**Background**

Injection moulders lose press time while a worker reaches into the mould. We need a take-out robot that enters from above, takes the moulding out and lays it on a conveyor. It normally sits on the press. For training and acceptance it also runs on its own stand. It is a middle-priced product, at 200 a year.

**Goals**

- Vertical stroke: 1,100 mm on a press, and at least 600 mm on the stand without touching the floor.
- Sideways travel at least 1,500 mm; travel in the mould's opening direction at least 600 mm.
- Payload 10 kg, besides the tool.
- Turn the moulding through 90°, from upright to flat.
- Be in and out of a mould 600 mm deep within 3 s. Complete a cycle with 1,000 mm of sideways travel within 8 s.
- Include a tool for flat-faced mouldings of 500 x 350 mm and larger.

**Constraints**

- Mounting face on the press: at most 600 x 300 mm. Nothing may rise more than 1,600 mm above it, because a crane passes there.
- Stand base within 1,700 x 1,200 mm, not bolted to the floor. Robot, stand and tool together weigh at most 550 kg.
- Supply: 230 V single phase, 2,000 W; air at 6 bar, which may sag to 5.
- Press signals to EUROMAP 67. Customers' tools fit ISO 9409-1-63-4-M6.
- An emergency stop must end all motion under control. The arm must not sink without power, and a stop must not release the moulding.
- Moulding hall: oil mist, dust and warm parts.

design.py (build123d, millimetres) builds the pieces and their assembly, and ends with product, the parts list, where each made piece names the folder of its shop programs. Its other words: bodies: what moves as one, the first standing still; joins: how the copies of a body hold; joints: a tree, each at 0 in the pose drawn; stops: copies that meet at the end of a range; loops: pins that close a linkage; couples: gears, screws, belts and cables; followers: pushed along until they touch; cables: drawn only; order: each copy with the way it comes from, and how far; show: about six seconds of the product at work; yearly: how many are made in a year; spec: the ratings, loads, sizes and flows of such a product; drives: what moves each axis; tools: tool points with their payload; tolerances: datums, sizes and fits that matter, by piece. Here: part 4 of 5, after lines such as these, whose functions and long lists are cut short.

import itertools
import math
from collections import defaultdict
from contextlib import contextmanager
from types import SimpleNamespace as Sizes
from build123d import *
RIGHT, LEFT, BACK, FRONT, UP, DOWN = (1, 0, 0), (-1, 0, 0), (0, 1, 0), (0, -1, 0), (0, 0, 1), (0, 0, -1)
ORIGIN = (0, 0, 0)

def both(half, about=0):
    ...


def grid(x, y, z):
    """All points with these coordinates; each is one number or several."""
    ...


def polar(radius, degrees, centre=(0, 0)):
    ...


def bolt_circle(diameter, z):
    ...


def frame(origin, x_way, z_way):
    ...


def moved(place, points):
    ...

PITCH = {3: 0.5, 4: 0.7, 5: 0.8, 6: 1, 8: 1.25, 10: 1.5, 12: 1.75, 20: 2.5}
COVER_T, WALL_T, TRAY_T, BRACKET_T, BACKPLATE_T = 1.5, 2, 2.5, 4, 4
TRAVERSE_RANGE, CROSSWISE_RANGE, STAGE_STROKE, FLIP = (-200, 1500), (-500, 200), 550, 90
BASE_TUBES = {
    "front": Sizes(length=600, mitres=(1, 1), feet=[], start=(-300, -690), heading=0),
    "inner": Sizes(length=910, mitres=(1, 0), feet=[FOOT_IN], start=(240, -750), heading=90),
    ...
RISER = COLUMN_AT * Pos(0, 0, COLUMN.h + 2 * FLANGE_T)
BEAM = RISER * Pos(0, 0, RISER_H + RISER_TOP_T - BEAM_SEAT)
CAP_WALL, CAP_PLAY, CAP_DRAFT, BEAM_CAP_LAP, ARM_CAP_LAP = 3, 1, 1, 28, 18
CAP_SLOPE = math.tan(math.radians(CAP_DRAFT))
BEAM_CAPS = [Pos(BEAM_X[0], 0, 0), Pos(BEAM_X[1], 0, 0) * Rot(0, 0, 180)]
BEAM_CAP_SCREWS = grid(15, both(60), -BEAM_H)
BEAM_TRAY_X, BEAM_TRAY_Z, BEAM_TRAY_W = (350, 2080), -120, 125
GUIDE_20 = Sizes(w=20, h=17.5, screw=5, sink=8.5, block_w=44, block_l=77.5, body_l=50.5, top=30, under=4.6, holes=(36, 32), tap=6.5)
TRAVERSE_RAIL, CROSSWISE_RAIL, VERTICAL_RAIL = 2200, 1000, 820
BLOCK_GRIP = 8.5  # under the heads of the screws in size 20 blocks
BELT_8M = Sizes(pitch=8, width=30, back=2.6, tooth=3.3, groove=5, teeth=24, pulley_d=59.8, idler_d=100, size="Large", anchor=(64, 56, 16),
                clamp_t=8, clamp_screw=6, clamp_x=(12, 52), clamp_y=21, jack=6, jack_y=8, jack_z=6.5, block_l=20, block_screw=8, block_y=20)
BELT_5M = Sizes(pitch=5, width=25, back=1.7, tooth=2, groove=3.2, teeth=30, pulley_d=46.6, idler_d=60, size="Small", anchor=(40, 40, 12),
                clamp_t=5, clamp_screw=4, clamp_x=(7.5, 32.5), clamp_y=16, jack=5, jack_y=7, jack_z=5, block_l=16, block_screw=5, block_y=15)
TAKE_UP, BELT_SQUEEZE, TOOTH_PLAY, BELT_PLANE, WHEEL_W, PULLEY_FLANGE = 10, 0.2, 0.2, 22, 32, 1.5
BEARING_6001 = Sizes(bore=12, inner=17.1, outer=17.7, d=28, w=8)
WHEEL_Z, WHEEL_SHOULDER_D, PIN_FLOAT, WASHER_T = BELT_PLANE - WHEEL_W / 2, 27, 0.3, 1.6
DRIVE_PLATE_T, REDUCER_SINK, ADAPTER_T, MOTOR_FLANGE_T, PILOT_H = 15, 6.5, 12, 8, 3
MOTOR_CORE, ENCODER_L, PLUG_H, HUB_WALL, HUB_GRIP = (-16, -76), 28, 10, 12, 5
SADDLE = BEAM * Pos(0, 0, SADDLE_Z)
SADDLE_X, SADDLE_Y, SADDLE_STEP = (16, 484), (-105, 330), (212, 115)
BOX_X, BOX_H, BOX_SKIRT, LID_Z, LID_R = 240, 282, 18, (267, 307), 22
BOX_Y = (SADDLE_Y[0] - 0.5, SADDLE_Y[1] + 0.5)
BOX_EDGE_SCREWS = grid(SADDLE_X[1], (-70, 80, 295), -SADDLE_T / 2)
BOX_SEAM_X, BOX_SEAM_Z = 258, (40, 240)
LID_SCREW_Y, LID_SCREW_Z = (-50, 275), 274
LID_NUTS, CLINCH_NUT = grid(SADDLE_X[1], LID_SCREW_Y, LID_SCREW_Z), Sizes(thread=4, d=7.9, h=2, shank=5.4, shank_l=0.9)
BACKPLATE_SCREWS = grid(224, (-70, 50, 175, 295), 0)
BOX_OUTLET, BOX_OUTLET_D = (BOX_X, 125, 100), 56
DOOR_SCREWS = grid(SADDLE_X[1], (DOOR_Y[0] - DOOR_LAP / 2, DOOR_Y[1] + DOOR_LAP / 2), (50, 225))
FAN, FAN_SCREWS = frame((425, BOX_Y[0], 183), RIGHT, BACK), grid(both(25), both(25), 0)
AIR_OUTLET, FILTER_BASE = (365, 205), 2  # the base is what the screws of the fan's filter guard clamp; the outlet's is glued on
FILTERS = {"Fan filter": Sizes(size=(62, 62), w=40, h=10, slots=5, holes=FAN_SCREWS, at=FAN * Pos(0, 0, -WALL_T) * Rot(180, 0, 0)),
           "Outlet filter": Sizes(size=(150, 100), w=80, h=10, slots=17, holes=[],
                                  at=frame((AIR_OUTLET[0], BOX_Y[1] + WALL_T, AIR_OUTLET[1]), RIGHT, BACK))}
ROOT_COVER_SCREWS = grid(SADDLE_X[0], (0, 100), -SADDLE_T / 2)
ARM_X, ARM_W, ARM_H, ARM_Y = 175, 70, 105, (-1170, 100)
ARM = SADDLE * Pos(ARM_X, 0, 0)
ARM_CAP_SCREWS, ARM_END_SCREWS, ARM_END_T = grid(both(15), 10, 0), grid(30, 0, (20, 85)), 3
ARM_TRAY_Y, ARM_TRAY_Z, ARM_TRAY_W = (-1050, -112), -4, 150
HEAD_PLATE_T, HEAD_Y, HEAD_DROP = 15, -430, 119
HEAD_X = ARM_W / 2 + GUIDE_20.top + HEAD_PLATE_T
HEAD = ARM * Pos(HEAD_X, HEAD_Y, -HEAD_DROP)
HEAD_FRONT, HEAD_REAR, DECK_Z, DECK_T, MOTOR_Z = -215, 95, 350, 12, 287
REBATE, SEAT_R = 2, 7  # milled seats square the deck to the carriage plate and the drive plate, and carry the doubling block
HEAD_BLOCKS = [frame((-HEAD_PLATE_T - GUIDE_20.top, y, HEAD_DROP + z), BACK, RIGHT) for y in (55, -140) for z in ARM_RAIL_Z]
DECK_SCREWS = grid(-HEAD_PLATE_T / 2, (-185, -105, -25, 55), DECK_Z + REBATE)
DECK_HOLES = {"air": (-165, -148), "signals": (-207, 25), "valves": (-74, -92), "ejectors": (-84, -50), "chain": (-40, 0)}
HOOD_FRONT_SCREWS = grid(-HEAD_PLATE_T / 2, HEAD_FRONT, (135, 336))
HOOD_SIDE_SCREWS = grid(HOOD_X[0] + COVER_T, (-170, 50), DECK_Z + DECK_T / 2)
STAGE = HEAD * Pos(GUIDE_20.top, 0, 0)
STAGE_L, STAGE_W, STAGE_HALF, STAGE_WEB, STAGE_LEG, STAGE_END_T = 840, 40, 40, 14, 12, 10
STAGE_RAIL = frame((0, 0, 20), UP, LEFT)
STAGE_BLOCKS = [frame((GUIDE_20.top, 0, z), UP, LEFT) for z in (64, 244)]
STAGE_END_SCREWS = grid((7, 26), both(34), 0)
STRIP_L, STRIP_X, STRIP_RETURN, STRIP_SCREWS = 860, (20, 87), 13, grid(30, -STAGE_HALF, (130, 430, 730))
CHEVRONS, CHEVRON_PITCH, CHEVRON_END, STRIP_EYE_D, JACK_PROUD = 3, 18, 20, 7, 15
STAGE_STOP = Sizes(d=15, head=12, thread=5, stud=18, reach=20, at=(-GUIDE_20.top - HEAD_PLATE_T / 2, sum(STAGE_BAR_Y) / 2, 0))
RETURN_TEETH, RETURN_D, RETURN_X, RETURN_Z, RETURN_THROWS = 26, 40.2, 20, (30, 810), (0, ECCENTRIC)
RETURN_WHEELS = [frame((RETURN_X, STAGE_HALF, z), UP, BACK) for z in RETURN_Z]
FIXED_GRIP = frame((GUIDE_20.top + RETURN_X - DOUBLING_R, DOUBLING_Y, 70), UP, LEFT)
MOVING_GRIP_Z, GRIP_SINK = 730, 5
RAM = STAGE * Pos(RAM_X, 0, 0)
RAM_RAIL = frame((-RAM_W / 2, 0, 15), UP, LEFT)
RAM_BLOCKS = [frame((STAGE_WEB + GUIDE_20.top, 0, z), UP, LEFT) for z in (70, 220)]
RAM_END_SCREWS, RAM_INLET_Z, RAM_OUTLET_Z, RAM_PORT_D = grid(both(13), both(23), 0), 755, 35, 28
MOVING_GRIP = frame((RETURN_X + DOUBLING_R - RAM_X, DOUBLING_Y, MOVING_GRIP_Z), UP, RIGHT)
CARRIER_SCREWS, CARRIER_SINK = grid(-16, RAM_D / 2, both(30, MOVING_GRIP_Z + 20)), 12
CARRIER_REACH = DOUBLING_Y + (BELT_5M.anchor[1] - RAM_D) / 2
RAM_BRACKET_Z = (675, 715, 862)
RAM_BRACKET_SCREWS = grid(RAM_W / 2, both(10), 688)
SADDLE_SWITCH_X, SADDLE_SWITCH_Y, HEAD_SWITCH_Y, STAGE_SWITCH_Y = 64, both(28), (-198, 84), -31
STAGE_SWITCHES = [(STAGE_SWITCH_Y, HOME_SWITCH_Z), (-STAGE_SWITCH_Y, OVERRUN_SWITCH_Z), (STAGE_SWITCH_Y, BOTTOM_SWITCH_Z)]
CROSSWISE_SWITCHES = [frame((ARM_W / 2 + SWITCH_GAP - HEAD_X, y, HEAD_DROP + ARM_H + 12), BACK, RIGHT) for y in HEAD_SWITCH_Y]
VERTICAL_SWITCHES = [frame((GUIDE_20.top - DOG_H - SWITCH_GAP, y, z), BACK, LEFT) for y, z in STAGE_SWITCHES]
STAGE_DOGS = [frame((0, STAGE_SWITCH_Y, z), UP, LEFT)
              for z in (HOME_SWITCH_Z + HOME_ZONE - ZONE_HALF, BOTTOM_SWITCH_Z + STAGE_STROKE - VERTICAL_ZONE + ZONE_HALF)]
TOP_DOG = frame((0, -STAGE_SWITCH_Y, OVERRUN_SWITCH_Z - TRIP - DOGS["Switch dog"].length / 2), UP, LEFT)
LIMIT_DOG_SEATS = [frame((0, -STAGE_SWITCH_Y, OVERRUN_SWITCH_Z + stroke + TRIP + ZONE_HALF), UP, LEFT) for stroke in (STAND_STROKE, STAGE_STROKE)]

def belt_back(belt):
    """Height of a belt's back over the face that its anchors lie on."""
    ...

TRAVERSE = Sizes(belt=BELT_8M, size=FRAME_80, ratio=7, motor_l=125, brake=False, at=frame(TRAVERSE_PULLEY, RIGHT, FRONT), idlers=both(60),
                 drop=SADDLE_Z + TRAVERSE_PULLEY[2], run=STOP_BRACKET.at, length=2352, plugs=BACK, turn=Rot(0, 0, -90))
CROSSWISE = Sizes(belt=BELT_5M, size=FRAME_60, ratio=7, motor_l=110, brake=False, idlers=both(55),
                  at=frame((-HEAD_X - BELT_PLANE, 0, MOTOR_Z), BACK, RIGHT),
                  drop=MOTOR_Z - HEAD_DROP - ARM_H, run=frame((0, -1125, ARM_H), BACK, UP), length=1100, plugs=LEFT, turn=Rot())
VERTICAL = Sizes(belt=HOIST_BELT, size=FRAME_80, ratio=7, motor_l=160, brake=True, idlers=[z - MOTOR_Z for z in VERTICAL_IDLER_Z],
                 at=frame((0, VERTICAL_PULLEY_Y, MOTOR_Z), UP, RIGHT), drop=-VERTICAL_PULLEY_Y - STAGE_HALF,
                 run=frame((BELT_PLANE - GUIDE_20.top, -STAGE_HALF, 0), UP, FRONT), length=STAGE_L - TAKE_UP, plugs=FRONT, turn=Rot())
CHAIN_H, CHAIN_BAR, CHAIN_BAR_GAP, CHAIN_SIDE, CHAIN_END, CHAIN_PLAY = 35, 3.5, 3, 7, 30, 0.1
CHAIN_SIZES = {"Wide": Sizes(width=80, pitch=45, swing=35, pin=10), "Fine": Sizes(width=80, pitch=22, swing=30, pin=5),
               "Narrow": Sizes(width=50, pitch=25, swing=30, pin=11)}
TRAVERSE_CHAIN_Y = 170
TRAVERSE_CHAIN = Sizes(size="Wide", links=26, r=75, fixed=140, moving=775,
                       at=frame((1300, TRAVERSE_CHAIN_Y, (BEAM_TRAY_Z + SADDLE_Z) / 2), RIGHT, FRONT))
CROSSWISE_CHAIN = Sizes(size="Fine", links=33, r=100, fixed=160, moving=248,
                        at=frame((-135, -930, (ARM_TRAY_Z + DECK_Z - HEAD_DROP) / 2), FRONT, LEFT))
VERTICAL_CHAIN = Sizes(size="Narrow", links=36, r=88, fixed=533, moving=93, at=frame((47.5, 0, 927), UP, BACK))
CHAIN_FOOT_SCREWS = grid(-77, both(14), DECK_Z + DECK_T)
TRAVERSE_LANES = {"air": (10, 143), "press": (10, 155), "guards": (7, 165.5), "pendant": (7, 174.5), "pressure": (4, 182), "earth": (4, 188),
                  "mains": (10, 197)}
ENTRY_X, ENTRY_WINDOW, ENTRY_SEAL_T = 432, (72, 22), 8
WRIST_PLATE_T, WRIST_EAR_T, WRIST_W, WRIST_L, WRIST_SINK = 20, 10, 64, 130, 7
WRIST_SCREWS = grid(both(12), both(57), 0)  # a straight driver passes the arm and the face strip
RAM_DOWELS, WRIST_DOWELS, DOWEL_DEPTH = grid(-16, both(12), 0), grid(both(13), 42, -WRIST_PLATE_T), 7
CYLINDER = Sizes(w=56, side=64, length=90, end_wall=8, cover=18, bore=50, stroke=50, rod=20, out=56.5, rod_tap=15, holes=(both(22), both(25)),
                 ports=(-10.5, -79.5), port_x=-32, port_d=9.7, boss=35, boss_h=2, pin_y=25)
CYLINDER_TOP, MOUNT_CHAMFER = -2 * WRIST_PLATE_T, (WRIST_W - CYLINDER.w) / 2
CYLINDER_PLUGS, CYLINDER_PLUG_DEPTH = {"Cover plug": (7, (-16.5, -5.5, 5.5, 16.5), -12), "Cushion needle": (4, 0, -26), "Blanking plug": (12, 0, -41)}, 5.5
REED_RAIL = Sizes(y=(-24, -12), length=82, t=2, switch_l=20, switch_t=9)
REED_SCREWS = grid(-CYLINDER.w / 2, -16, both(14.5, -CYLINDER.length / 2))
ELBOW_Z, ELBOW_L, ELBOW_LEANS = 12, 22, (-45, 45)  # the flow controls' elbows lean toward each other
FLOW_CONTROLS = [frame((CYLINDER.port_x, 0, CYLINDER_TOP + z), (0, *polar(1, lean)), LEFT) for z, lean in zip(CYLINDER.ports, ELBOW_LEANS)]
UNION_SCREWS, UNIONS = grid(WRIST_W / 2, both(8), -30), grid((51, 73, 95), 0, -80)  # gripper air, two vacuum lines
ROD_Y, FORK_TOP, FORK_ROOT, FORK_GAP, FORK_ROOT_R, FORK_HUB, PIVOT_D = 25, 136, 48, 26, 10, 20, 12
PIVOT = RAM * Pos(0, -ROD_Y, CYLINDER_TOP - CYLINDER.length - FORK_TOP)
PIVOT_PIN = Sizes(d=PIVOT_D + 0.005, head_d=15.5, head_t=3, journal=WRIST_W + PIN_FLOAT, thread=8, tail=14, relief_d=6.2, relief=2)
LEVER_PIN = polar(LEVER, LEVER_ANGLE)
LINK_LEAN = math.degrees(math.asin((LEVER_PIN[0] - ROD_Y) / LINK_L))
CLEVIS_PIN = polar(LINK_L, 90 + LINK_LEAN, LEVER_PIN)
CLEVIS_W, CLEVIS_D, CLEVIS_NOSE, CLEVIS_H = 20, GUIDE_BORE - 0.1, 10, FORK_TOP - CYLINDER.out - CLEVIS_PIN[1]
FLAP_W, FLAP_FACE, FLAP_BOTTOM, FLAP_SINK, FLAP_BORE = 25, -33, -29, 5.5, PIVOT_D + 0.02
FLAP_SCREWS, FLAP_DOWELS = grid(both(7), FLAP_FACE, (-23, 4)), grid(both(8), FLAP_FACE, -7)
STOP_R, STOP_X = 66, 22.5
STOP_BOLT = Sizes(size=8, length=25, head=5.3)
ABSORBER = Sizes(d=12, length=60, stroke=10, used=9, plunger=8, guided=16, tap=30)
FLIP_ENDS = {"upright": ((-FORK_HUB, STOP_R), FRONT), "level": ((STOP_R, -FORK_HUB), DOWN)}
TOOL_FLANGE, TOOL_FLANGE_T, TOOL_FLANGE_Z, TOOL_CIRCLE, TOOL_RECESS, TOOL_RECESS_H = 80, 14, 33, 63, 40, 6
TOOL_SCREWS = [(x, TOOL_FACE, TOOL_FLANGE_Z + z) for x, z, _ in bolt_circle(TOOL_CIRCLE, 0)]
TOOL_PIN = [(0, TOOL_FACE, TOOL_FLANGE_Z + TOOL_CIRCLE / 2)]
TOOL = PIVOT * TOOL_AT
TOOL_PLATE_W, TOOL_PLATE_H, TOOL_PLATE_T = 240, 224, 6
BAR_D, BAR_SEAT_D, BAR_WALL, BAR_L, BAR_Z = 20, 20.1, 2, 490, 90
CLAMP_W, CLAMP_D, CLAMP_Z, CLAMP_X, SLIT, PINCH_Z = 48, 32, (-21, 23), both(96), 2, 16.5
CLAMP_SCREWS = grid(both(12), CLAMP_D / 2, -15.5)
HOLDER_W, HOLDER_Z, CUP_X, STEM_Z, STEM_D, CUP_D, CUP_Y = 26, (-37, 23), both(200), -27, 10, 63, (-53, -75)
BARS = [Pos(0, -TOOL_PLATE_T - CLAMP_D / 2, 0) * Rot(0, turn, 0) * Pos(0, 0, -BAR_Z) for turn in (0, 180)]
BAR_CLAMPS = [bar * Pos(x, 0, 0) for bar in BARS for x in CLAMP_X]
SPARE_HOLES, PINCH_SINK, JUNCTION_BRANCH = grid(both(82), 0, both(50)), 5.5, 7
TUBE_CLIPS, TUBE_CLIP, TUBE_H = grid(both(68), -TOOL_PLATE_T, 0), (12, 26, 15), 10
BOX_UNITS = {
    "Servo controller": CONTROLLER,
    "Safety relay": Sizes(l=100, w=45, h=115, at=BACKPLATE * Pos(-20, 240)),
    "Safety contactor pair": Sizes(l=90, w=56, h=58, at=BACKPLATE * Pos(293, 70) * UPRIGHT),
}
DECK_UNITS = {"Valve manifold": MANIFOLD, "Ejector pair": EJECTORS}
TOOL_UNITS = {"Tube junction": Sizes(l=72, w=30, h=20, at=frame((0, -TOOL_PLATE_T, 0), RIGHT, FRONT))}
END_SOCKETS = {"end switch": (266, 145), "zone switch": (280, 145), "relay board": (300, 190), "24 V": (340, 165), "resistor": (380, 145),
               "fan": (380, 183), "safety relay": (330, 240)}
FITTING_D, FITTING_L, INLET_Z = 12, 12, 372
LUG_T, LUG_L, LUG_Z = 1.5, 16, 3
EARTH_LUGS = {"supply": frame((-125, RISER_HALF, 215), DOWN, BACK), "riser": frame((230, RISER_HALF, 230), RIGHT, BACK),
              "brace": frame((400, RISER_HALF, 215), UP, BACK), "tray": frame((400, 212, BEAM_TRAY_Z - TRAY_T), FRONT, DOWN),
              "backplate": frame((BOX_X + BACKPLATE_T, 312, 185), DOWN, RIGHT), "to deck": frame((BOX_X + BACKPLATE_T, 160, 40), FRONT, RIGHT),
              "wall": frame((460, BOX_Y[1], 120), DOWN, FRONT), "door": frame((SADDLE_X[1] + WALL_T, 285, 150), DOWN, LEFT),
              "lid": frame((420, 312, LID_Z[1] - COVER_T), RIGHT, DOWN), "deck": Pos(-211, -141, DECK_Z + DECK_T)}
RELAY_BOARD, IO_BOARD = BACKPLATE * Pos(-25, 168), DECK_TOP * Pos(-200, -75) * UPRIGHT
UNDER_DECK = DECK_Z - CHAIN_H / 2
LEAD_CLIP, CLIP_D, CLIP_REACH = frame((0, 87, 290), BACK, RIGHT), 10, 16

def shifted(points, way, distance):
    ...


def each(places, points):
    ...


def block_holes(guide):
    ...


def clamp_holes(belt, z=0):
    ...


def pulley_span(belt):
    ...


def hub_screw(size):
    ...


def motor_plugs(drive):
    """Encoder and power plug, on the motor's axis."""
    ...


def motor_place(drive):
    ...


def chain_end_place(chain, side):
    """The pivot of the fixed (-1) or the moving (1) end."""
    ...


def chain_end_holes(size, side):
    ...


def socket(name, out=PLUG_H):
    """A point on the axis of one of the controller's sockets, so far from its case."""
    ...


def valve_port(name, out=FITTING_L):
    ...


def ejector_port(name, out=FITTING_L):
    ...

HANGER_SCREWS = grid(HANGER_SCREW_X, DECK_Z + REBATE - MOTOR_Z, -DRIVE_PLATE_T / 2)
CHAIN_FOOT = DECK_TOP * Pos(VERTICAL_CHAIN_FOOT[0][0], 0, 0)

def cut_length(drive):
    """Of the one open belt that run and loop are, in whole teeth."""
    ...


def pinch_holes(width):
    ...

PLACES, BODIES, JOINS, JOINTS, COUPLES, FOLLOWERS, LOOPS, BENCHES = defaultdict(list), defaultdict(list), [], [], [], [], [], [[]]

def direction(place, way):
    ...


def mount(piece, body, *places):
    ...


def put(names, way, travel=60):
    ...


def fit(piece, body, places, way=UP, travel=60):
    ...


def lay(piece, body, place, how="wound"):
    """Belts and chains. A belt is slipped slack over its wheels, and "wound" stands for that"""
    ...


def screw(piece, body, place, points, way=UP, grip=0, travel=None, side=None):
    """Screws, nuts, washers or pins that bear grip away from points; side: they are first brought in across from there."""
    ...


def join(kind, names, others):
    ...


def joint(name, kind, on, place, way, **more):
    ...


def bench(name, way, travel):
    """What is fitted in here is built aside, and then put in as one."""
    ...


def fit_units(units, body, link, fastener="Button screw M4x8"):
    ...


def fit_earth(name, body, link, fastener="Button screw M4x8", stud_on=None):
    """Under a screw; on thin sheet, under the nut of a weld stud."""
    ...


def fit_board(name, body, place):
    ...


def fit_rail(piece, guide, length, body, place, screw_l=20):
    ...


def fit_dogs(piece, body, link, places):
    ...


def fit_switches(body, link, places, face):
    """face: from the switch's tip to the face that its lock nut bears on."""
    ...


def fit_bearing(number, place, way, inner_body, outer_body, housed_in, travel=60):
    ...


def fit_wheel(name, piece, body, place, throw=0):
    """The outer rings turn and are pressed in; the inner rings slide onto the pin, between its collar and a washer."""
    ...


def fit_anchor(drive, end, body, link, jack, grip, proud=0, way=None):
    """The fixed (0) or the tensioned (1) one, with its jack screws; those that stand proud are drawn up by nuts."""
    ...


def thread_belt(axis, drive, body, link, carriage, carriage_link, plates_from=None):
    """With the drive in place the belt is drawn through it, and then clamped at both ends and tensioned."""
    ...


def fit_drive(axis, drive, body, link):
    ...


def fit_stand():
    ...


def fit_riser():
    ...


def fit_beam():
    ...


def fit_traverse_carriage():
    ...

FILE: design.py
def fit_crosswise_carriage():
    body = "crosswise"
    for pair in (HEAD_BLOCKS[:2], HEAD_BLOCKS[2:]):
        fit("Guide block 20", body, [HEAD * place for place in pair], FRONT, 850)
    with bench("crosswise carriage", RIGHT, 60):
        fit("Crosswise carriage", body, HEAD)
        fit("Guide block 20", body, [HEAD * place for place in STAGE_BLOCKS], RIGHT)
        screw("Cap screw M5x14", body, HEAD, each(STAGE_BLOCKS, block_holes(GUIDE_20)), LEFT, BLOCK_GRIP)
        front, rear = CROSSWISE_SWITCHES
        fit_switches(body, HEAD, [front], -front.position.X)
        fit("Short proximity switch", body, HEAD * rear, LEFT)  # it ends inside the plate, clear of the doubling belt
        screw("Thin nut M12x1", body, HEAD * rear, [ORIGIN], DOWN, rear.position.X + HEAD_PLATE_T, 35)
        fit_switches(body, HEAD, VERTICAL_SWITCHES, VERTICAL_SWITCHES[0].position.X + HEAD_PLATE_T)
    screw("Cap screw M5x14", body, HEAD, each(HEAD_BLOCKS, block_holes(GUIDE_20)), RIGHT, BLOCK_GRIP)
    fit_drive("Vertical", VERTICAL, body, HEAD)
    with bench("deck", UP, 200):
        fit("Crosswise drive plate", body, HEAD * CROSSWISE.at)
        fit_drive("Crosswise", CROSSWISE, body, HEAD)
        fit("Deck", body, HEAD * Pos(0, 0, DECK_Z))
        screw("Cap screw M6x25", body, HEAD * CROSSWISE.at, HANGER_SCREWS, BACK, DECK_T - REBATE)
        fit_chain_end("crosswise", 1)
    screw("Cap screw M6x25", body, HEAD, DECK_SCREWS, UP, DECK_T - REBATE)
    thread_belt("Crosswise", CROSSWISE, "traverse", ARM, body, HEAD)
    fit_units(DECK_UNITS, body, HEAD)
    fit_earth("deck", body, HEAD)
    fit("Lead clip", body, HEAD * LEAD_CLIP, RIGHT)
    screw("Button screw M4x8", body, HEAD * LEAD_CLIP, [ORIGIN], UP, 1)
    fit_board("IO board", body, HEAD * IO_BOARD)
    with bench("chain foot", UP, 60):
        fit("Chain foot", body, HEAD * CHAIN_FOOT)
        fit_chain_end("vertical", -1, BRACKET_T)
    screw("Button screw M5x12", body, HEAD, CHAIN_FOOT_SCREWS, UP, BRACKET_T)
    joint(body, "slide", "traverse", HEAD * HEAD_BLOCKS[0], RIGHT, range=CROSSWISE_RANGE)


def fit_grip(body, place, fastener, grip):
    """An anchor goes in between the strands from behind, and is drawn onto the belt and its ledges."""
    anchor, = mount("Small anchor", body, place * Pos(0, 0, BELT_SQUEEZE - belt_back(BELT_5M)))
    BENCHES[-1].append({"put": [anchor], "path": [direction(place, (0, 0, -5)), [0, 60, 0]]})
    screw(fastener, body, place, clamp_holes(BELT_5M), UP, grip)
    return anchor


def fit_vertical_arm():
    first, second = "vertical", "second stage"
    with bench("first stage", UP, 400):
        fit("First stage", first, STAGE)
        fit("Guide block 20", first, [STAGE * place for place in RAM_BLOCKS], RIGHT)
        screw("Cap screw M5x14", first, STAGE, each(RAM_BLOCKS, block_holes(GUIDE_20)), LEFT, BLOCK_GRIP)
        fit_rail("Vertical rail", GUIDE_20, VERTICAL_RAIL, first, STAGE * STAGE_RAIL)
        fit_dogs("Zone dog", first, STAGE, STAGE_DOGS + LIMIT_DOG_SEATS[:1])
        fit_dogs("Switch dog", first, STAGE, [TOP_DOG])
        wheels = [fit_wheel(f"return pulley {n}", "Return pulley", first, STAGE * place, throw)
                  for n, place, throw in zip((1, 2), RETURN_WHEELS, RETURN_THROWS)]
    for z, way, inward in ((0, DOWN, UP), (STAGE_L, UP, DOWN)):
        end = STAGE * Pos(0, 0, z)
        with bench(f"stage end at {z}", way, 60):
            fit("Stage end plate", first, end * Pos(0, 0, -STAGE_END_T if way is DOWN else 0))
            screw("Nut M5", first, end, [STAGE_STOP.at], inward, travel=20)
            screw("Stage stop", first, end, [STAGE_STOP.at], inward, STAGE_STOP.reach - STAGE_STOP.head, 30)
        screw("Cap screw M5x20", first, end, STAGE_END_SCREWS, way, STAGE_END_T)
    fit_anchor(VERTICAL, 0, first, STAGE, "Cap screw M5x25", STAGE_END_T, way=RIGHT)
    fit_anchor(VERTICAL, 1, first, STAGE, "Hex bolt M5x50", STAGE_END_T, JACK_PROUD, RIGHT)
    thread_belt("Vertical", VERTICAL, first, STAGE, "crosswise", HEAD, RIGHT)
    with bench("second stage", DOWN, 900):
        fit("Second stage", second, RAM)
        fit_rail("Vertical rail", GUIDE_20, VERTICAL_RAIL, second, RAM * RAM_RAIL, 16)
    fit("Doubling block", "crosswise", HEAD * FIXED_GRIP, BACK)
    fit("Doubling carrier", second, RAM * Pos(0, 0, MOVING_GRIP_Z), BACK)
    screw("Cap screw M5x50", second, RAM, CARRIER_SCREWS, BACK, CARRIER_REACH - CARRIER_SINK)
    belt = lay("Doubling belt", first, STAGE * RETURN_WHEELS[0])
    fixed = fit_grip("crosswise", HEAD * FIXED_GRIP, "Cap screw M4x50", FIXED_GRIP.position.X + HEAD_PLATE_T - GRIP_SINK)
    moving = fit_grip(second, RAM * MOVING_GRIP, "Cap screw M4x35", -MOVING_GRIP.position.X)
    with bench("chain bracket", RIGHT, 60):
        fit("Chain bracket", second, RAM * Pos(0, 0, RAM_BRACKET_Z[1]))
        fit_chain_end("vertical", 1, BRACKET_T)
    screw("Button screw M5x10", second, RAM, RAM_BRACKET_SCREWS, RIGHT, BRACKET_T)
    joint(first, "slide", "crosswise", STAGE * Pos(0, 0, 150), DOWN, range=(0, STAGE_STROKE))
    joint(second, "slide", first, RAM * Pos(0, 0, 150), DOWN, range=(0, STAGE_STROKE))
    COUPLES.extend([
        {"follows": second, "drive": first, "ratio": 1, "between": [moving, fixed], "belt": belt},
        {"follows": "return pulley 1", "drive": first, "ratio": 360 / (RETURN_TEETH * BELT_5M.pitch), "between": [wheels[0], fixed], "belt": belt},
        {"follows": "return pulley 2", "drive": "return pulley 1", "between": wheels[::-1], "belt": belt}])


def fit_dowels(body, place, points, way, pressed_into):
    join("press", screw("Dowel 4x10", body, place, points, way, -5.5), pressed_into)


def fit_flip_stops(body):
    for end, (point, way) in FLIP_ENDS.items():
        reach, pressed, name = -FLAP_FACE - FORK_HUB, ABSORBER.used * (end == "upright"), f"{end} absorber"
        screw("Thin nut M8", body, PIVOT, [(-STOP_X, *point)], way, travel=20)
        screw("Stop bolt", body, PIVOT, [(-STOP_X, *point)], way, reach - STOP_BOLT.head, 40)
        screw("Thin nut M12x1", body, PIVOT, [(STOP_X, *point)], way, travel=20)
        nose = PIVOT * frame((STOP_X, *point), RIGHT, way) * Pos(0, 0, reach + ABSORBER.used - ABSORBER.stroke)
        _, plunger = put(mount("Shock absorber", body, nose) + mount("Absorber plunger", name, nose * Pos(0, 0, -pressed)), way, 70)
        joint(name, "slide", body, nose, UP, range=(pressed - ABSORBER.stroke, pressed))
        FOLLOWERS.append({"joint": name, "between": [plunger, "Tool flange-1"], "toward": 1})


def fit_wrist():
    body, top, half = "second stage", RAM * Pos(0, 0, CYLINDER_TOP), WRIST_W / 2
    knuckle = PIVOT * Pos(0, *CLEVIS_PIN)
    with bench("wrist plate", DOWN, 60):
        fit_dowels(body, RAM, RAM_DOWELS, UP, fit("Wrist plate", body, RAM))
    screw("Cap screw M6x25", body, RAM, RAM_END_SCREWS, DOWN, WRIST_PLATE_T - WRIST_SINK)
    with bench("wrist", DOWN, 80):
        cylinder = mount("Flip cylinder", body, top) + mount("Flip piston", "piston", top) + mount("Reed switch rail", body, top)
        for name, (_, x, z) in CYLINDER_PLUGS.items():
            cylinder += mount(name, body, *(top * frame(point, RIGHT, FRONT) for point in grid(x, -CYLINDER.side / 2, z)))
        put(cylinder, UP)
        screw("Cap screw M3x6", body, top, REED_SCREWS, LEFT, REED_RAIL.t)
        screw("Set screw M10x20", "piston", knuckle, [(0, 0, CLEVIS_H)], DOWN, 10)
        join("glue", fit("Clevis", "piston", knuckle, DOWN), ["Flip piston-1"])  # screwed onto the stud with thread locker
        fit("Wrist link", "link", knuckle * Rot(180 + LINK_LEAN, 0, 0), DOWN)
        join("press", screw("Dowel 8x20", "piston", knuckle, [ORIGIN], RIGHT, -CLEVIS_W / 2), ["Clevis-1"])
        with bench("fork", DOWN, 180):
            fork = fit("Wrist fork", body, PIVOT)
            fit_dowels(body, top, [(0, CYLINDER.pin_y, -CYLINDER.length)], UP, fork)
            fit_flip_stops(body)
        with bench("wrist mount", UP, 60):
            plate = fit("Wrist mount", body, RAM)
            fit_dowels(body, RAM, WRIST_DOWELS, UP, plate)
            fit_dowels(body, top, [(0, CYLINDER.pin_y, 0)], DOWN, plate)
        screw("Cap screw M6x120", body, top, grid(*CYLINDER.holes, 0), UP, WRIST_PLATE_T - WRIST_SINK)
        with bench("flap", DOWN, 80):
            flap = fit("Wrist flap", "flip", PIVOT)
            fit_dowels("flip", PIVOT, FLAP_DOWELS, FRONT, flap)
        join("press", screw("Dowel 8x24", "flip", PIVOT, [(0, *LEVER_PIN)], RIGHT, -12, 60), flap)
        # The first bearing is pressed onto the pin on the bench; a sleeve presses both rings of the second, with the anvil under the pin's head
        left, right = (PIVOT * frame((x, 0, 0), BACK, RIGHT) for x in (-half, half - BEARING_6001.w))
        with bench("pivot pin", LEFT, 90):
            pin = fit("Pivot pin", "flip", left)
            first = fit_bearing(6001, left, RIGHT, "flip", body, fork, 90)
        join("press", [first, fit_bearing(6001, right, RIGHT, "flip", body, fork)], pin)
        screw("Washer M8", "flip", PIVOT, [ORIGIN], RIGHT, PIVOT_PIN.journal - half, 20)
        screw("Lock nut M8", "flip", PIVOT, [ORIGIN], RIGHT, PIVOT_PIN.journal - half + WASHER_T, 20)
        screw("Set screw M5x20", "flip", PIVOT, [ORIGIN], DOWN, PIVOT_D / 2 + 20)
        fit("Tool flange", "flip", PIVOT, FRONT)
        screw("Cap screw M5x20", "flip", PIVOT, FLAP_SCREWS, FRONT, TOOL_FLANGE_T - FLAP_SINK)
        fit("Flow control", body, [RAM * place for place in FLOW_CONTROLS], LEFT)
        fit("Union bracket", body, RAM, RIGHT)
        screw("Button screw M5x12", body, RAM, UNION_SCREWS, RIGHT, BRACKET_T)
        screw("Bulkhead union", body, RAM, UNIONS, travel=25)
        screw("Thin nut M12x1", body, RAM, UNIONS, DOWN, BRACKET_T, 25)
    screw("Cap screw M6x25", body, RAM, WRIST_SCREWS, UP, WRIST_EAR_T - WRIST_PLATE_T)
    joint("flip", "hinge", body, PIVOT, RIGHT, range=(0, FLIP))
    joint("piston", "slide", body, top, DOWN)
    joint("link", "hinge", "piston", knuckle, RIGHT)
    LOOPS.append({"between": ["link", "flip"], "at": moved(PIVOT, [(0, *LEVER_PIN)])[0], "axis": RIGHT})


def fit_tool():
    body, pinch_grip = "flip", CLAMP_D / 2 - PINCH_SINK
    with bench("tool", FRONT, 80):
        plate = fit("Tool plate", body, TOOL)
        join("press", fit("Tool spigot", body, TOOL * frame(ORIGIN, RIGHT, FRONT), BACK), plate)
        join("press", screw("Dowel 6x12", body, PIVOT, TOOL_PIN, BACK, -TOOL_PLATE_T), plate)
        clamps = fit("Bar clamp", body, [TOOL * place for place in BAR_CLAMPS], FRONT)
        screw("Cap screw M5x14", body, TOOL, each(BAR_CLAMPS, CLAMP_SCREWS), BACK, TOOL_PLATE_T)
        fit_units(TOOL_UNITS, body, TOOL)
        fit("Tube clip", body, [TOOL * frame(point, RIGHT, FRONT) for point in TUBE_CLIPS], FRONT)
        screw("Button screw M4x20", body, TOOL, TUBE_CLIPS, FRONT, TUBE_CLIP[2])
        for place, pair in zip(BARS, (clamps[:2], clamps[2:])):
            at = TOOL * place
            bar = fit("Tool bar", body, at, RIGHT, BAR_L)
            join("clamp", pair, bar)
            screw("Cap screw M5x25", body, at, each([Pos(x, 0, 0) for x in CLAMP_X], pinch_holes(CLAMP_W)), FRONT, pinch_grip)
            for x, end, way in zip(CUP_X, both(BAR_L / 2), (LEFT, RIGHT)):
                holder, stem = at * Pos(x, 0, 0), at * frame((x, 0, STEM_Z), RIGHT, FRONT)
                join("clamp", fit("Cup holder", body, holder, direction(at, way), 80), bar)
                screw("Cap screw M5x25", body, holder, pinch_holes(HOLDER_W), FRONT, pinch_grip)
                join("press", screw("Bar cap", body, at, [(end, 0, 0)], way, travel=30), bar)  # rubber, stretched on
                spigot = fit("Cup stem", body, stem, FRONT, 80)
                for side in (UP, DOWN):
                    screw("Thin nut M10x1", body, stem, [ORIGIN], side, CLAMP_D / 2, 60)
                join("press", fit("Suction cup", body, stem, FRONT), spigot)  # stretched over a barb that is not drawn
    screw("Cap screw M6x20", body, PIVOT, TOOL_SCREWS, FRONT, TOOL_PLATE_T)


def fit_control_box():
    body = "traverse"
    with bench("backplate", UP, 320):
        plate = fit("Backplate", body, SADDLE)
        join("snap", screw("Grommet", body, SADDLE, [BOX_OUTLET], RIGHT, travel=20), plate)  # folded into its hole
        for name in ("backplate", "to deck"):
            fit_earth(name, body, SADDLE, "Button screw M4x6")
        fit_board("Relay board", body, SADDLE * RELAY_BOARD)
        fit_units(dict(reversed(BOX_UNITS.items())), body, SADDLE, "Button screw M4x6")
    screw("Button screw M5x12", body, SADDLE, BACKPLATE_SCREWS, UP, BACKPLATE_T)


CHAINS = {"traverse": (TRAVERSE_CHAIN, BEAM, "frame", "traverse"),
          "crosswise": (CROSSWISE_CHAIN, ARM, "traverse", "crosswise"),
          "vertical": (VERTICAL_CHAIN, HEAD, "crosswise", "second stage")}


def solve(error, guess):
    """Corrects a guess by its error until none is left."""
    while abs(miss := error(guess)) > 1e-6:
        guess -= miss
    return guess


def chain_pose(chain, travel=0):
    """Eye and heading of each link when the moving end has gone so far toward the bend: all pins lie on two runs and a half circle."""
    pitch = CHAIN_SIZES[chain.size].pitch

    def pins(straight):
        def track(s):
            arc = min(max(s - straight, 0), math.pi * chain.r)
            return polar(chain.r, math.degrees(arc / chain.r) - 90, (2 * min(s, straight) + arc - s - chain.fixed, 0))

        along = [0]
        for _ in range(chain.links):
            along.append(solve(lambda s: math.dist(track(s), track(along[-1])) - pitch, along[-1] + pitch))
        return [track(s) for s in along]

    points = pins(solve(lambda straight: (pins(straight)[-1][0] + chain.moving - travel) / 2, chain.fixed + travel / 2))
    return [(a, math.degrees(math.atan2(abs(b[1] - a[1]), b[0] - a[0]))) for a, b in itertools.pairwise(points)]


def chain_links(axis):
    """The body and the place of each link."""
    chain, link, _, _ = CHAINS[axis]
    return {f"{axis} chain {n}": link * chain.at * Pos(*eye, 0) * Rot(0, 0, heading) for n, (eye, heading) in enumerate(chain_pose(chain), 1)}


def chain_bends(axis, travel=0):
    headings = [0] + [heading for _, heading in chain_pose(CHAINS[axis][0], travel)]
    return {f"{axis} chain {n}": b - a for n, (a, b) in enumerate(itertools.pairwise(headings), 1)}


CHAIN_LINKS, CHAIN_BENDS = {axis: chain_links(axis) for axis in CHAINS}, {axis: chain_bends(axis) for axis in CHAINS}


def fit_chain_end(axis, side, sheet_t=0):
    """The fixed (-1) or the moving (1) end: bolted through a sheet, or screwed into a plate."""
    chain, link, *bodies = CHAINS[axis]
    body, place, points = bodies[side > 0], link * chain.at * chain_end_place(chain, side), chain_end_holes(CHAIN_SIZES[chain.size], side)
    fit(f"{chain.size} chain {'moving' if side > 0 else 'fixed'} end", body, place, direction(place, BACK), 20)
    screw("Cap screw M5x16" if sheet_t > TRAY_T else "Cap screw M5x14", body, place, points, BACK, CHAIN_BAR)
    if sheet_t:
        screw("Lock nut M5", body, place, points, FRONT, sheet_t, 20)


def fit_chains():
    for axis, (chain, link, fixed, moving) in CHAINS.items():
        end = link * chain.at * chain_end_place(chain, 1)
        for before, (body, place) in zip([fixed, *CHAIN_LINKS[axis]], CHAIN_LINKS[axis].items()):
            bent = round(CHAIN_BENDS[axis][body], 4)
            lay(f"{chain.size} chain link", body, place, "threaded")
            joint(body, "hinge", before, place, UP, range=(-bent, round(CHAIN_SIZES[chain.size].swing - bent, 4)), limp=True)
        LOOPS.append({"between": [body, moving], "at": list(end.position), "axis": direction(end, UP)})


def fit_covers():
    small, short, body = "Button screw M4x8", "Button screw M4x6", "traverse"
    with bench("box wall", UP, 320):
        wall = fit("Box wall", body, SADDLE)
        join("press", screw("Clinch nut M4", body, SADDLE, LID_NUTS + DOOR_SCREWS, LEFT, travel=20), wall)
        fit_earth("wall", body, SADDLE, stud_on=wall)
        fit("Fan", body, SADDLE * FAN, BACK)
        _, outlet_filter = [fit(name, body, SADDLE * unit.at, direction(SADDLE * unit.at, UP)) for name, unit in FILTERS.items()]
        join("glue", outlet_filter, wall)
        screw("Button screw M4x10", body, SADDLE * FAN, FAN_SCREWS, DOWN, WALL_T + FILTER_BASE)
    screw(small, body, SADDLE, BOX_EDGE_SCREWS, RIGHT, WALL_T)
    for y, way in zip(BOX_Y, (FRONT, BACK)):
        screw(short, body, SADDLE, grid(BOX_SEAM_X, y, BOX_SEAM_Z), way, WALL_T)
    with bench("box door", RIGHT, 60):
        fit_earth("door", body, SADDLE, stud_on=fit("Box door", body, SADDLE * Pos(SADDLE_X[1] + WALL_T, 0, 0)))
    screw(small, body, SADDLE, DOOR_SCREWS, RIGHT, WALL_T + COVER_T)
    with bench("box lid", UP, 60):
        fit_earth("lid", body, SADDLE, stud_on=fit("Box lid", body, SADDLE * Pos(0, 0, LID_Z[0])))
    for x, way in ((BOX_X, LEFT), (SADDLE_X[1] + WALL_T, RIGHT)):
        screw(short, body, SADDLE, grid(x, LID_SCREW_Y, LID_SCREW_Z), way, COVER_T)
    fit("Root cover", body, SADDLE, UP, 120)
    screw(small, body, SADDLE, ROOT_COVER_SCREWS, LEFT, COVER_T)
    fit("Face strip", "vertical", STAGE, FRONT, 30)
    screw(small, "vertical", STAGE, STRIP_SCREWS, FRONT, COVER_T)
    fit("Hood", "crosswise", HEAD, UP, 320)
    screw(small, "crosswise", HEAD, HOOD_FRONT_SCREWS, FRONT, COVER_T)
    screw(small, "crosswise", HEAD, HOOD_SIDE_SCREWS, LEFT, COVER_T)
    fit("Arm cap", body, ARM * Pos(0, ARM_Y[0], 0), FRONT)
    screw("Button screw M4x10", body, ARM * Pos(0, ARM_Y[0], 0), ARM_CAP_SCREWS, DOWN, CAP_WALL + CAP_SLOPE * ARM_CAP_SCREWS[0][1])
    for place in BEAM_CAPS:
        fit("Beam cap", "frame", BEAM * place, direction(place, LEFT))
        screw("Button screw M4x10", "frame", BEAM * place, BEAM_CAP_SCREWS, DOWN, CAP_WALL + CAP_SLOPE * BEAM_CAP_SCREWS[0][0])


for stage in (fit_stand, fit_riser, fit_beam, fit_traverse_carriage, fit_crosswise_carriage, fit_vertical_arm, fit_wrist, fit_tool,
              fit_control_box, fit_chains, fit_covers):
    stage()

# Supply rails
#   230 V AC, 16 A, 2.5 mm2: mains socket - lockable main switch with breaker C16, on the riser - traverse chain - mains terminals -
#     line filter - two contactors in series - servo controller. The 24 V supply is fed from the filter, ahead of the contactors.
#   Earth, 2.5 mm2: the socket's earth pin goes to the riser, and in the mains lead to the earth terminals; a second wire joins riser and terminals.
#     From the terminals to backplate, box wall, door and lid; from the riser to the beam tray; from the backplate to the deck; a core to each motor.
#   24 V DC, 4.5 A: power supply - controller; from there brake 0.5 A, safety relay and contactor coils 0.5 A, fan 0.1 A, relay board 0.1 A, I/O board 0.4 A.
#   Air, 6 bar: lockable shut-off, filter regulator and soft start - traverse chain - crosswise chain - valve manifold - flip cylinder and ejectors.
# Loads and inputs
#   Traverse motor, 4.8 A, 15 A peak, and encoder: drive 1, two leads inside the box; the power lead is screened 4 x 0.75 mm2.
#   Crosswise motor, 2.8 A, 9 A peak, and encoder: drive 2, two such leads in the crosswise chain.
#   Vertical motor, 4.8 A, 15 A peak, and encoder: drive 3, two leads in the crosswise chain; the power lead also holds the brake's pair.
#   Six valve coils, two vacuum switches, five carriage switches and two reed switches: I/O board - I/O cable in the crosswise chain - controller.
#   The vertical overrun switch goes to the limit input of drive 3, which stops and closes its brake whatever the program asks.
#   Two traverse switches, pressure switch, fan and braking resistor: straight to the controller.
#   Press signals: EUROMAP socket - traverse chain - relay board - controller.
# Stop circuit, category 1. The pendant's stop button and the press's stop and gate circuits, two channels each, go to the safety relay.
#   At once: the drives brake under power (0.2 s at most), the flip valve's coils lose their 24 V, so that its pilot checks lock the cylinder,
#     and, for the stop button, two dry contacts open the press's stop chain (EUROMAP 67 A1/C1 and A2/C2). The vacuum stays on.
#   After 0.5 s: each delayed contact drops one contactor and one safe-torque-off input; the dynamic brakes short the motors and the vertical brake closes.

LEAD, GREY_LEAD, ORANGE_LEAD, RED_TUBE, BLUE_TUBE = "black rubber", "grey plastic", "#c8501e plastic", "#d8322c plastic", "#1f4fb0 plastic"
EARTH_WIRE = "#9ab52a plastic"
LANE_PITCH, OUTLET_DROP = 11, 17


def on(body, link, *points):
    """Corners of a route on one body; a fourth number is the radius there."""
    return [(body, (link * Pos(point[:3])).position, *point[3:]) for point in points]


def route(d, finish, *legs):
    """A lead along straights, with each corner rounded to 3.3 diameters."""
    stations = [station for leg in legs for station in leg]
    ways = [(b[1] - a[1]).normalized() for a, b in itertools.pairwise(stations)]
    through = [(*stations[0][:2], ways[0])]
    for (body, corner, *given), before, after in zip(stations[1:], ways, ways[1:]):
        if "chain" in body:
            through.append((body, corner, *given))
        else:
            reach = (given or [3.3 * d])[0] * math.tan(math.radians(before.get_angle(after)) / 2)
            through += [(body, corner - before * reach, before), (body, corner + after * reach, after)]
    through.append((*stations[-1][:2], ways[-1]))
    through = through[:1] + [b for a, b in itertools.pairwise(through) if (b[1] - a[1]).dot(b[2]) > 0.5]
    return {"d": d, "finish": finish, "through": [[body, [round(v, 1) for v in at], [round(v, 3) for v in way]] for body, at, way in through]}


def in_chain(axis, lane, layer=0):
    """Through the middle of every link."""
    chain, link, fixed, moving = CHAINS[axis]
    start, end = (on(body, link * chain.at * chain_end_place(chain, side), (0, -layer, lane)) for side, body in ((-1, fixed), (1, moving)))
    middle = Pos(CHAIN_SIZES[chain.size].pitch / 2, -layer, lane)
    links = [(body, (place * middle).position, Plane(place).x_dir) for body, place in CHAIN_LINKS[axis].items()]
    return start + links + end


def plug_ends(drive):
    return moved(motor_place(drive), shifted(motor_plugs(drive), drive.plugs, drive.size.side / 2 + PLUG_H))


def lug_end(name, body, link):
    return on(body, link * EARTH_LUGS[name], (LUG_L, 0, LUG_Z))


def in_box(*points):
    return on("traverse", SADDLE, *points)


def to_box(name, x):
    """From x along the beam tray, through the traverse chain and up into the cable entry."""
    y, tied = TRAVERSE_LANES[name][1], BEAM_TRAY_Z + 6
    return (on("frame", BEAM, (x, y, tied), (1020, y, tied, 100), (1100, y, BEAM_TRAY_Z + CHAIN_H / 2, 100)) + in_chain("traverse", TRAVERSE_CHAIN_Y - y)
            + in_box((ENTRY_X, y, -CHAIN_H / 2)))


def to_hood(n, y, z, layer=0):
    """Lane n from the box's outlet along the tray and through the crosswise chain."""
    x, lane, level = 77 + LANE_PITCH * n, LANE_PITCH * (2.5 - n), ARM_TRAY_Z + CHAIN_H / 2 - layer
    return in_box((225, y, z, 100), *grid(x, y + 20 + layer, (z, level)), (x, -140, level), (40 - lane, -330, level)) + in_chain("crosswise", lane, layer)


def under_controller(y, z):
    """Through the slot between the controller and the traverse reducer, and down to the level of the outlet."""
    return in_box((300, y, z), (262, y, z - OUTLET_DROP))


def under_deck(n, y):
    return CROSSWISE_CHAIN.at.position.X - HEAD_X + LANE_PITCH * (n - 2.5), y, UNDER_DECK


def supply_leads():
    """From the floor to the riser, and from there into the control box."""
    def lead(name, finish, start, x, height, *rest):
        d, y = TRAVERSE_LANES[name]
        return route(d, finish, start, to_box(name, x), in_box((ENTRY_X, y, height)), *rest)

    def riser(*points):
        return on("frame", RISER, *points)

    return [
        route(16, LEAD, on("frame", Pos(), (-430, 330, 8), (-340, 250, 8), (-325, 200, 250), (-195, 180, 400), (-205, 180, 1235),
                           (-100, 141, 1235), (-100, 141, 1130))),
        route(10, LEAD, riser((-100, 115, 155), (-100, 115, 205), (-60, 115, 205))),  # socket to main switch
        lead("mains", LEAD, riser((60, 141, 205), (90, 141, 205)), 140, 185, in_box((458, 277, 185), (458, 277, 42))),
        lead("press", LEAD, riser((81, 115, 105), (81, 115, 140)), 215, 147, in_box((ENTRY_X, -25, 147), (266, -25, 143))),
        lead("guards", LEAD, riser((91, 115, 105), (91, 115, 132)), 240, 163, in_box((ENTRY_X, 0, 163), (ENTRY_X, 0, 240), (359, 0, 240))),
        # The pendant's lead is without the coil that lets it be carried about
        lead("pendant", LEAD, riser((60, 125, -123), (60, 125, -85), (60, 150, -50), (130, 195, 20), (150, 195, 170)), 270, 230, in_box(socket("pendant"))),
        lead("pressure", LEAD, riser((225, 140, 155), (225, 140, 190)), 300, 160, in_box(socket("pressure"))),
        lead("earth", EARTH_WIRE, lug_end("riser", "frame", RISER) + riser((300, 98, 230), (325, 188, 250)), 325, 122,
             in_box((474, 205, 122), (474, 290, 122), (458, 290, 70), (458, 290, 42))),
        lead("air", BLUE_TUBE, riser((233, 135, 130), (280, 135, 130)), 280, 114, under_controller(137, 114), to_hood(5, 137, 114 - OUTLET_DROP),
             on("crosswise", HEAD, under_deck(5, -225), (*DECK_HOLES["air"], UNDER_DECK), (*DECK_HOLES["air"], INLET_Z))),
    ]


def earth_wires():
    def from_terminals(name, x, y, *points):
        return route(4, EARTH_WIRE, in_box((x, y, 42), *points), lug_end(name, "traverse", SADDLE))

    return [
        route(4, EARTH_WIRE, on("frame", RISER, (-125, 98, 131.5)), lug_end("supply", "frame", RISER)),
        route(4, EARTH_WIRE, lug_end("brace", "frame", RISER), on("frame", RISER, (400, 98, 289.5)), lug_end("tray", "frame", BEAM)),
        from_terminals("backplate", 425, 312, (425, 312, 145), (247, 312, 145)),
        from_terminals("wall", 460, 312, (460, 312, 58), (460, 327.5, 85)),
        from_terminals("door", 460, 301, (460, 301, 58), (478, 298, 85), (483, 285, 115)),
        from_terminals("lid", 450, 312, (450, 312, 302.5)),
        route(4, EARTH_WIRE, lug_end("to deck", "traverse", SADDLE), in_box((247, 128, 40), (280, 128, 45), (280, 144, 88)), to_hood(2.5, 144, 88, 9),
              on("crosswise", HEAD, (-215, -141, 341.5), (-170, -141, 338), (-170, -141, 365)), lug_end("deck", "crosswise", HEAD)),
    ]


def motor_leads():
    def from_controller(name, n, x, y, z):
        _, socket_y, socket_z = start = socket(name)
        return in_box(start, (x, socket_y, socket_z), (x, socket_y, z)) + under_controller(y, z) + to_hood(n, y, z - OUTLET_DROP)

    def in_hood(*points):
        return on("crosswise", HEAD, *points)

    def to_plug(end, y):
        return (end[0], y, end[2]), end

    encoder, power, with_brake = (6, GREY_LEAD), (8, ORANGE_LEAD), (10, ORANGE_LEAD)
    crosswise, vertical = plug_ends(CROSSWISE), plug_ends(VERTICAL)
    return [
        *(route(*kind, in_box(end, (436, *end[1:]), (431, *socket(name)[1:]), socket(name)))
          for kind, name, end in zip((encoder, power), ("traverse encoder", "traverse power"), plug_ends(TRAVERSE))),
        route(*encoder, from_controller("crosswise encoder", 0, 450, 113, 126), in_hood(under_deck(0, -135), *to_plug(crosswise[0], -70))),
        route(*power, from_controller("crosswise power", 1, 465, 113, 114), in_hood(under_deck(1, -130), *to_plug(crosswise[1], -70))),
        route(*encoder, from_controller("vertical encoder", 2, 450, 125, 126), in_hood(under_deck(2, -88), *to_plug(vertical[0], -88))),
        route(9, LEAD, from_controller("signals", 3, 455, 137, 126),
              in_hood(under_deck(3, 25), (-209.5, 25, 400), (-200, -40, 400), (-200, -75, 384))),
        route(*with_brake, from_controller("vertical power", 4, 465, 125, 114),
              in_hood(under_deck(4, -150), (-180, -72, UNDER_DECK), *to_plug(vertical[1], -72))),
    ]


def box_wiring():
    def to_end(name, y):
        x, _, z = socket(name)
        return (x, y, z), socket(name)

    runs = [
        (7, LEAD, (415, 285, 22), (384, 285, 22)),  # terminals to filter
        (7, LEAD, (335, 295, 35), (335, 295, 62), (302, 295, 62)),  # filter to contactors
        (7, LEAD, (302, 276, 95), (432, 276, 95), (432, 276, 160), socket("mains")),  # contactors to drives
        (5, LEAD, (320, 280, 16), (300, 280, 16), (300, 58, 16), (300, 58, 128), (300, -84, 128), (300, -84, 82)),  # filter to 24 V supply
        (4, RED_TUBE, (340, -84, 82), *to_end("24 V", -84)),
        (7, GREY_LEAD, (330, 30, 240), socket("safety relay")),  # stop button, stop request, torque off and the flip valve's 24 V
        (4, GREY_LEAD, (312, 20, 217.5), (312, 20, 165), (312, 50, 150), (312, 50, 24), (305, 240, 24), (290, 240, 60), (290, 265, 60)),  # contactor coils
        (5, GREY_LEAD, (266, -25, 193), *to_end("relay board", -25)),
        (3, LEAD, (400, -80, 183), (400, -40, 183), *to_end("fan", 20)),
        (4, LEAD, (410, -54, 22), (410, -54, 130), (380, -5, 130), *to_end("resistor", 40)),
        *((4, LEAD, (SADDLE_SWITCH_X, y, 10), (SADDLE_SWITCH_X, y, z), (100, lane, z), (150, lane, 83), (END_SOCKETS[name][0], lane, 83),
           (END_SOCKETS[name][0], 52, 83), *to_end(name, 52))
          for y, z, lane, name in zip(SADDLE_SWITCH_Y, (70, 55), (116, 122), ("end switch", "zone switch"))),
    ]
    return [route(d, finish, in_box(*points)) for d, finish, *points in runs]


def hood_wiring():
    def board(y, top, x=-175):
        return (x, y, top), (x, y, 382)

    runs = [
        ((12, -198, 236), (45, -198, 236), (45, -198, 404), (-20, -113, 404), *board(-113, 404)),
        ((-3, 84, 236), (19, 84, 236), (19, 112, 245), (8, 104.5, 275), (8, 104.5, 405.5), (-130, 68, 405.5), *board(-38, 405.5)),
        *(((-45, lane, z), (-62, lane, z), (-62, y, z), (x, y, z), (x, y, top), (bend, 45, top), *board(pin, top))
          for (lane, z), x, y, bend, pin, top in zip(STAGE_SWITCHES, (3.7, 6.3), (104.3, 100.4), (-128, -115), (-53, -68), (401, 405.5))),
        ((-45, *STAGE_SWITCHES[2]), (-58, *STAGE_SWITCHES[2], 12), (-58, STAGE_SWITCH_Y, 308), (-58, 80, 308), (-58, 80, 396), (-105, 25, 396),
         (-125, -40, 401), *board(-83, 401)),
        ((-142.5, -180, 394), (-170, -180, 394), (-225, -150, 402), *board(-100, 402, -225)),  # valve coils
        ((-170.5, 20, 392), (-190, 20, 392), (-190, -60, 402), *board(-98, 402)),  # vacuum switches
    ]
    return [*(route(4, LEAD, on("crosswise", HEAD, *points)) for points in runs),
            *(route(6, BLUE_TUBE, on("crosswise", HEAD, valve_port(name), valve_port(name, 20), ejector_port(name, 20), ejector_port(name)))
              for name in ("suck 1", "blow", "suck 2"))]


def arm_tubes():
    """Through the vertical chain and down the hollow of the second stage."""
    def down_the_arm(lane, layer, *start):
        rise, fall, inside = (VERTICAL_CHAIN.at.position.X - VERTICAL_CHAIN.r - layer, 41.5 + layer, 1.5 + layer)
        return (on("crosswise", HEAD, *start, (rise, lane, start[-1][2])) + in_chain("vertical", lane, layer)
                + on("second stage", RAM, (fall, lane, RAM_INLET_Z - layer), (inside, lane, RAM_INLET_Z - layer), (inside, lane, RAM_OUTLET_Z + layer)))

    def from_valve(name, y, z):
        x, _, top = valve_port(name)
        return valve_port(name), (x, y, top), (x, y, z)

    def from_ejector(name, y, z):
        (x, _, top), (hole_x, hole_y) = ejector_port(name), DECK_HOLES["ejectors"]
        return ejector_port(name), (x, y, top), *grid(hole_x + hole_y - y, y, (top, z))

    def round_the_back(lane, x, y, z, behind=88):
        return on("second stage", RAM, (40, lane, RAM_OUTLET_Z - 4), (40 - lane / 2, 20 + 2 * lane, lane - 8), (42, behind, lane - 20),
                  *grid(x, (behind, y), z))

    def to_elbow(lane, place):
        bend, mouth = moved(place, grid((ELBOW_L + 14, ELBOW_L), 0, ELBOW_Z))
        return round_the_back(lane, *bend) + on("second stage", RAM, mouth)

    sources = [from_valve("grip", -93, 340), from_ejector("vacuum 1", -55, 331), from_ejector("vacuum 2", -45, 322)]
    reed_lead = [(-225, -50, 382), (-225, -50, 402), (-228, 36, 402), (-201, 34, 402), (-201, 34, 340), (-125, 86, UNDER_DECK), (-36, 86, UNDER_DECK)]
    return [
        *(route(6, RED_TUBE, down_the_arm(lane, 4, *source),
                on("second stage", RAM, (50, lane, RAM_OUTLET_Z + 4), (x, 0, -30), (x, 0, z + 16)))
          for lane, source, (x, _, z) in zip((-7, 0, 7), sources, UNIONS)),
        *(route(6, BLUE_TUBE, down_the_arm(lane, -4, *source), to_elbow(lane, place))
          for lane, source, place in zip((-7, 0), (from_valve("level", -88, 340), from_valve("upright", -97, 331)), reversed(FLOW_CONTROLS))),
        route(4, LEAD, down_the_arm(7, -4, *reed_lead), round_the_back(7, CYLINDER.port_x - 2.5, REED_RAIL.y[1], CYLINDER_TOP - CYLINDER.length / 2, 96)),
    ]


def tool_tubes():
    """The feed crosses from the arm to the tool on the pivot's axis, so that the flip does not change its length."""
    x, _, z = UNIONS[1]
    cup_z, branch_y = BAR_Z - STEM_Z, -TOOL_PLATE_T - TUBE_H
    loops = {-1: (170, 275, 45), 1: (260, 405, 12)}
    return [
        route(6, BLUE_TUBE, on("second stage", RAM, (x, 0, z - 18), (x, 0, z - 60)), on("flip", PIVOT, (x, 0, 0)),
              on("flip", TOOL, (150, 30, -150), (55, -50, -140), (55, -62, 0), (0, -62, 0), (0, -38, 0))),
        *(route(6, BLUE_TUBE, on("flip", TOOL, (side * TOOL_UNITS["Tube junction"].l / 2, branch_y, up * JUNCTION_BRANCH),
                                 (side * near, branch_y, up * JUNCTION_BRANCH, 120),
                                 (side * far, 5, up * spread, 30), (side * 250, 50, up * 105), (side * CUP_X[1], 50, up * cup_z),
                                 (side * CUP_X[1], 18, up * cup_z)))
          for side, (near, far, spread) in loops.items() for up in (-1, 1)),
    ]


CABLES = supply_leads() + earth_wires() + motor_leads() + box_wiring() + hood_wiring() + arm_tubes() + tool_tubes()


# Parts list

PAINT, ALUMINIUM, ANODISED, BLACK, ZINC = "#b7bec4 paint", "aluminium", "black anodised", "#26282b paint", "zinc steel"
S235, DC01, C45, PLATE, PROFILE = "mild steel S235", "steel DC01", "steel C45", "aluminium 6061-T6", "aluminium 6063-T6"
STRONG_PLATE = "aluminium 7075-T6"
MADE = [
    (S235, PAINT, [*(f"Base {name} tube" for name in BASE_TUBES), "Foot pad", "Column plate", "Column", "Foot gusset", "Head gusset",
                   "Column flange", "Riser foot", "Riser front", "Riser rear", "Riser rib", "Riser top", "Traverse beam", "Rail pad"]),
    (DC01, PAINT, ["Beam tray", "Arm tray", "Box wall", "Box door", "Box lid", "Root cover", "Hood", "Face strip", "Arm end plate", "Belt guard"]),
    (S235, PAINT, ["Backplate", "Chain plate", "Chain foot", "Chain bracket"]),
    (S235, ZINC, ["Union bracket", "Pulley retainer", "Switch dog", "Zone dog"]),
    (S235, "blackened steel", ["Large clamp plate", "Small clamp plate", "Long clamp plate"]),
    (C45, "blackened steel", ["Idler pin", "Eccentric pin", "Pivot pin", "Tool spigot"]),
    (PROFILE, PAINT, ["Crosswise arm"]),
    (PROFILE, ALUMINIUM, ["First stage", "Second stage", "Tool bar"]),
    (PLATE, ANODISED, ["Crosswise carriage", "Deck", "Large anchor", "Small anchor", "Long anchor", "Large tension block", "Small tension block",
                       "Stop bracket", "Traverse stop", "Stop block", "Striker", "Long striker", "Wrist mount", "Crosswise drive plate",
                       "Traverse drive plate", "Doubling block", "Doubling carrier", "Small idler"]),
    (STRONG_PLATE, ANODISED, ["Stage end plate"]),
    (PLATE, ALUMINIUM, ["Traverse carriage", "Large idler", "Wrist plate", "Wrist fork", "Wrist flap", "Tool flange", "Tool plate", "Bar clamp",
                        "Cup holder"]),
    ("phosphor bronze", "bronze", ["Wrist link", "Clevis"]),
    ("ABS", PAINT, ["Beam cap", "Arm cap"]),
    ("FR4", "green plastic", ["Relay board", "IO board"]),
]


def threads(points, way, d, depth, pitch=None, male=False):
    """Threads that start at points and run against way."""
    return [{"male": male, "d": d, "pitch": pitch or PITCH[d], "from": start, "to": end} for start, end in zip(points, shifted(points, way, -depth))]


def bought(name, material, finish, grams, tapped=()):
    return {"bought": name, "material": material, "finish": finish, "grams": grams, "threads": list(tapped)}


def bought_rail(size, length, grams_per_mm):
    return bought(f"profile rail size {size}, HGR{size} x {length}", "steel", "steel", round(length * grams_per_mm))


def bought_block(guide, size, grams):
    return bought(f"guide block size {size}, HGH{size}CA", "steel", "blackened steel", grams, threads(block_holes(guide), UP, guide.screw, guide.tap))


def bought_drive(axis, drive, motor, motor_grams, reducer_grams):
    size, belt = drive.size, drive.belt
    reducer = f"planetary reducer size {size.side}, {drive.ratio}:1, with long shaft, reinforced output bearing and lip seals"
    run = f"toothed belt HTD {belt.pitch}M, {belt.width} mm wide, high-flex steel cord, open, cut to {cut_length(drive)}"
    faces = threads(bolt_circle(size.circle, 0), UP, size.screw, 13) + threads(bolt_circle(size.motor_circle, -size.length), DOWN, size.screw, ADAPTER_T)
    shaft_end = threads([(0, 0, DRIVE_PLATE_T + pulley_span(belt)[1] - 0.5)], UP, 5, 13.5)
    return {
        f"{axis} motor": bought(motor, "steel", BLACK, 0.75 * motor_grams),
        f"{axis} rotor": bought(motor, "steel", "steel", 0.25 * motor_grams),
        f"{axis} reducer": bought(reducer, "steel", "#8d8f92 paint", 0.7 * reducer_grams, faces),
        f"{axis} reducer output": bought(reducer, "steel", "steel", 0.22 * reducer_grams, shaft_end),
        f"{axis} reducer sun": bought(reducer, "steel", "steel", 0.08 * reducer_grams, threads(shifted([hub_screw(size)], FRONT, 0.75), BACK, 4, 12)),
        f"{axis} pulley": bought(f"toothed pulley {belt.teeth}-{belt.pitch}M-{belt.width}, bore {size.shaft} H7 with keyway", "steel", "steel",
                                 560 if belt is BELT_8M else 310),
        f"{axis} belt": bought(run, "TPU", "black rubber", round(drive.length * belt.width * belt.pitch / 1200)),
        f"{axis} belt loop": bought(run, "TPU", "black rubber", round((cut_length(drive) - drive.length) * belt.width * belt.pitch / 1200)),
    }


STANDARDS = {"Cap screw": "ISO4762", "Button screw": "ISO7380", "Hex bolt": "ISO4017", "Set screw": "ISO4026", "Nut": "ISO4032",
             "Thin nut": "ISO4035", "Lock nut": "ISO7040", "Clinch nut": "CLINCH", "Washer": "ISO7089", "Dowel": "ISO2338", "Weld stud": "STUD"}
CYLINDER_NAME = f"slim compact pneumatic cylinder, bore {CYLINDER.bore}, stroke {CYLINDER.stroke}, 6 bar, with centring bosses and two reed switches"
ABSORBER_NAME = "hydraulic shock absorber M12 x 1, stroke 10, 16 J, with return spring and side-load bearing"
BOUGHT = {
    **{name: {"bought": f"{STANDARDS[kind]} {size}"} for name in PLACES for kind, _, size in [name.rpartition(" ")] if kind in STANDARDS},
    **{f"Bearing {number} {side} ring": {"bought": f"BEARING {number}"} for number in (6001, 6903) for side in ("inner", "outer")},
    **bought_drive("Traverse", TRAVERSE, "AC servo motor 750 W, 2.4 N m, 3000 rpm (5000 at most), absolute encoder", 2700, 2300),
    **bought_drive("Crosswise", CROSSWISE, "AC servo motor 400 W, 1.27 N m, 3000 rpm (5000 at most), absolute encoder", 1400, 1100),
    **bought_drive("Vertical", VERTICAL, "AC servo motor 750 W, 2.4 N m, 3000 rpm (5000 at most), absolute encoder, 24 V brake 3.2 N m", 3400, 2300),
    "Traverse rail": bought_rail(25, TRAVERSE_RAIL, 3.21),
    "Crosswise rail": bought_rail(20, CROSSWISE_RAIL, 2.21),
    "Vertical rail": bought_rail(20, VERTICAL_RAIL, 2.21),
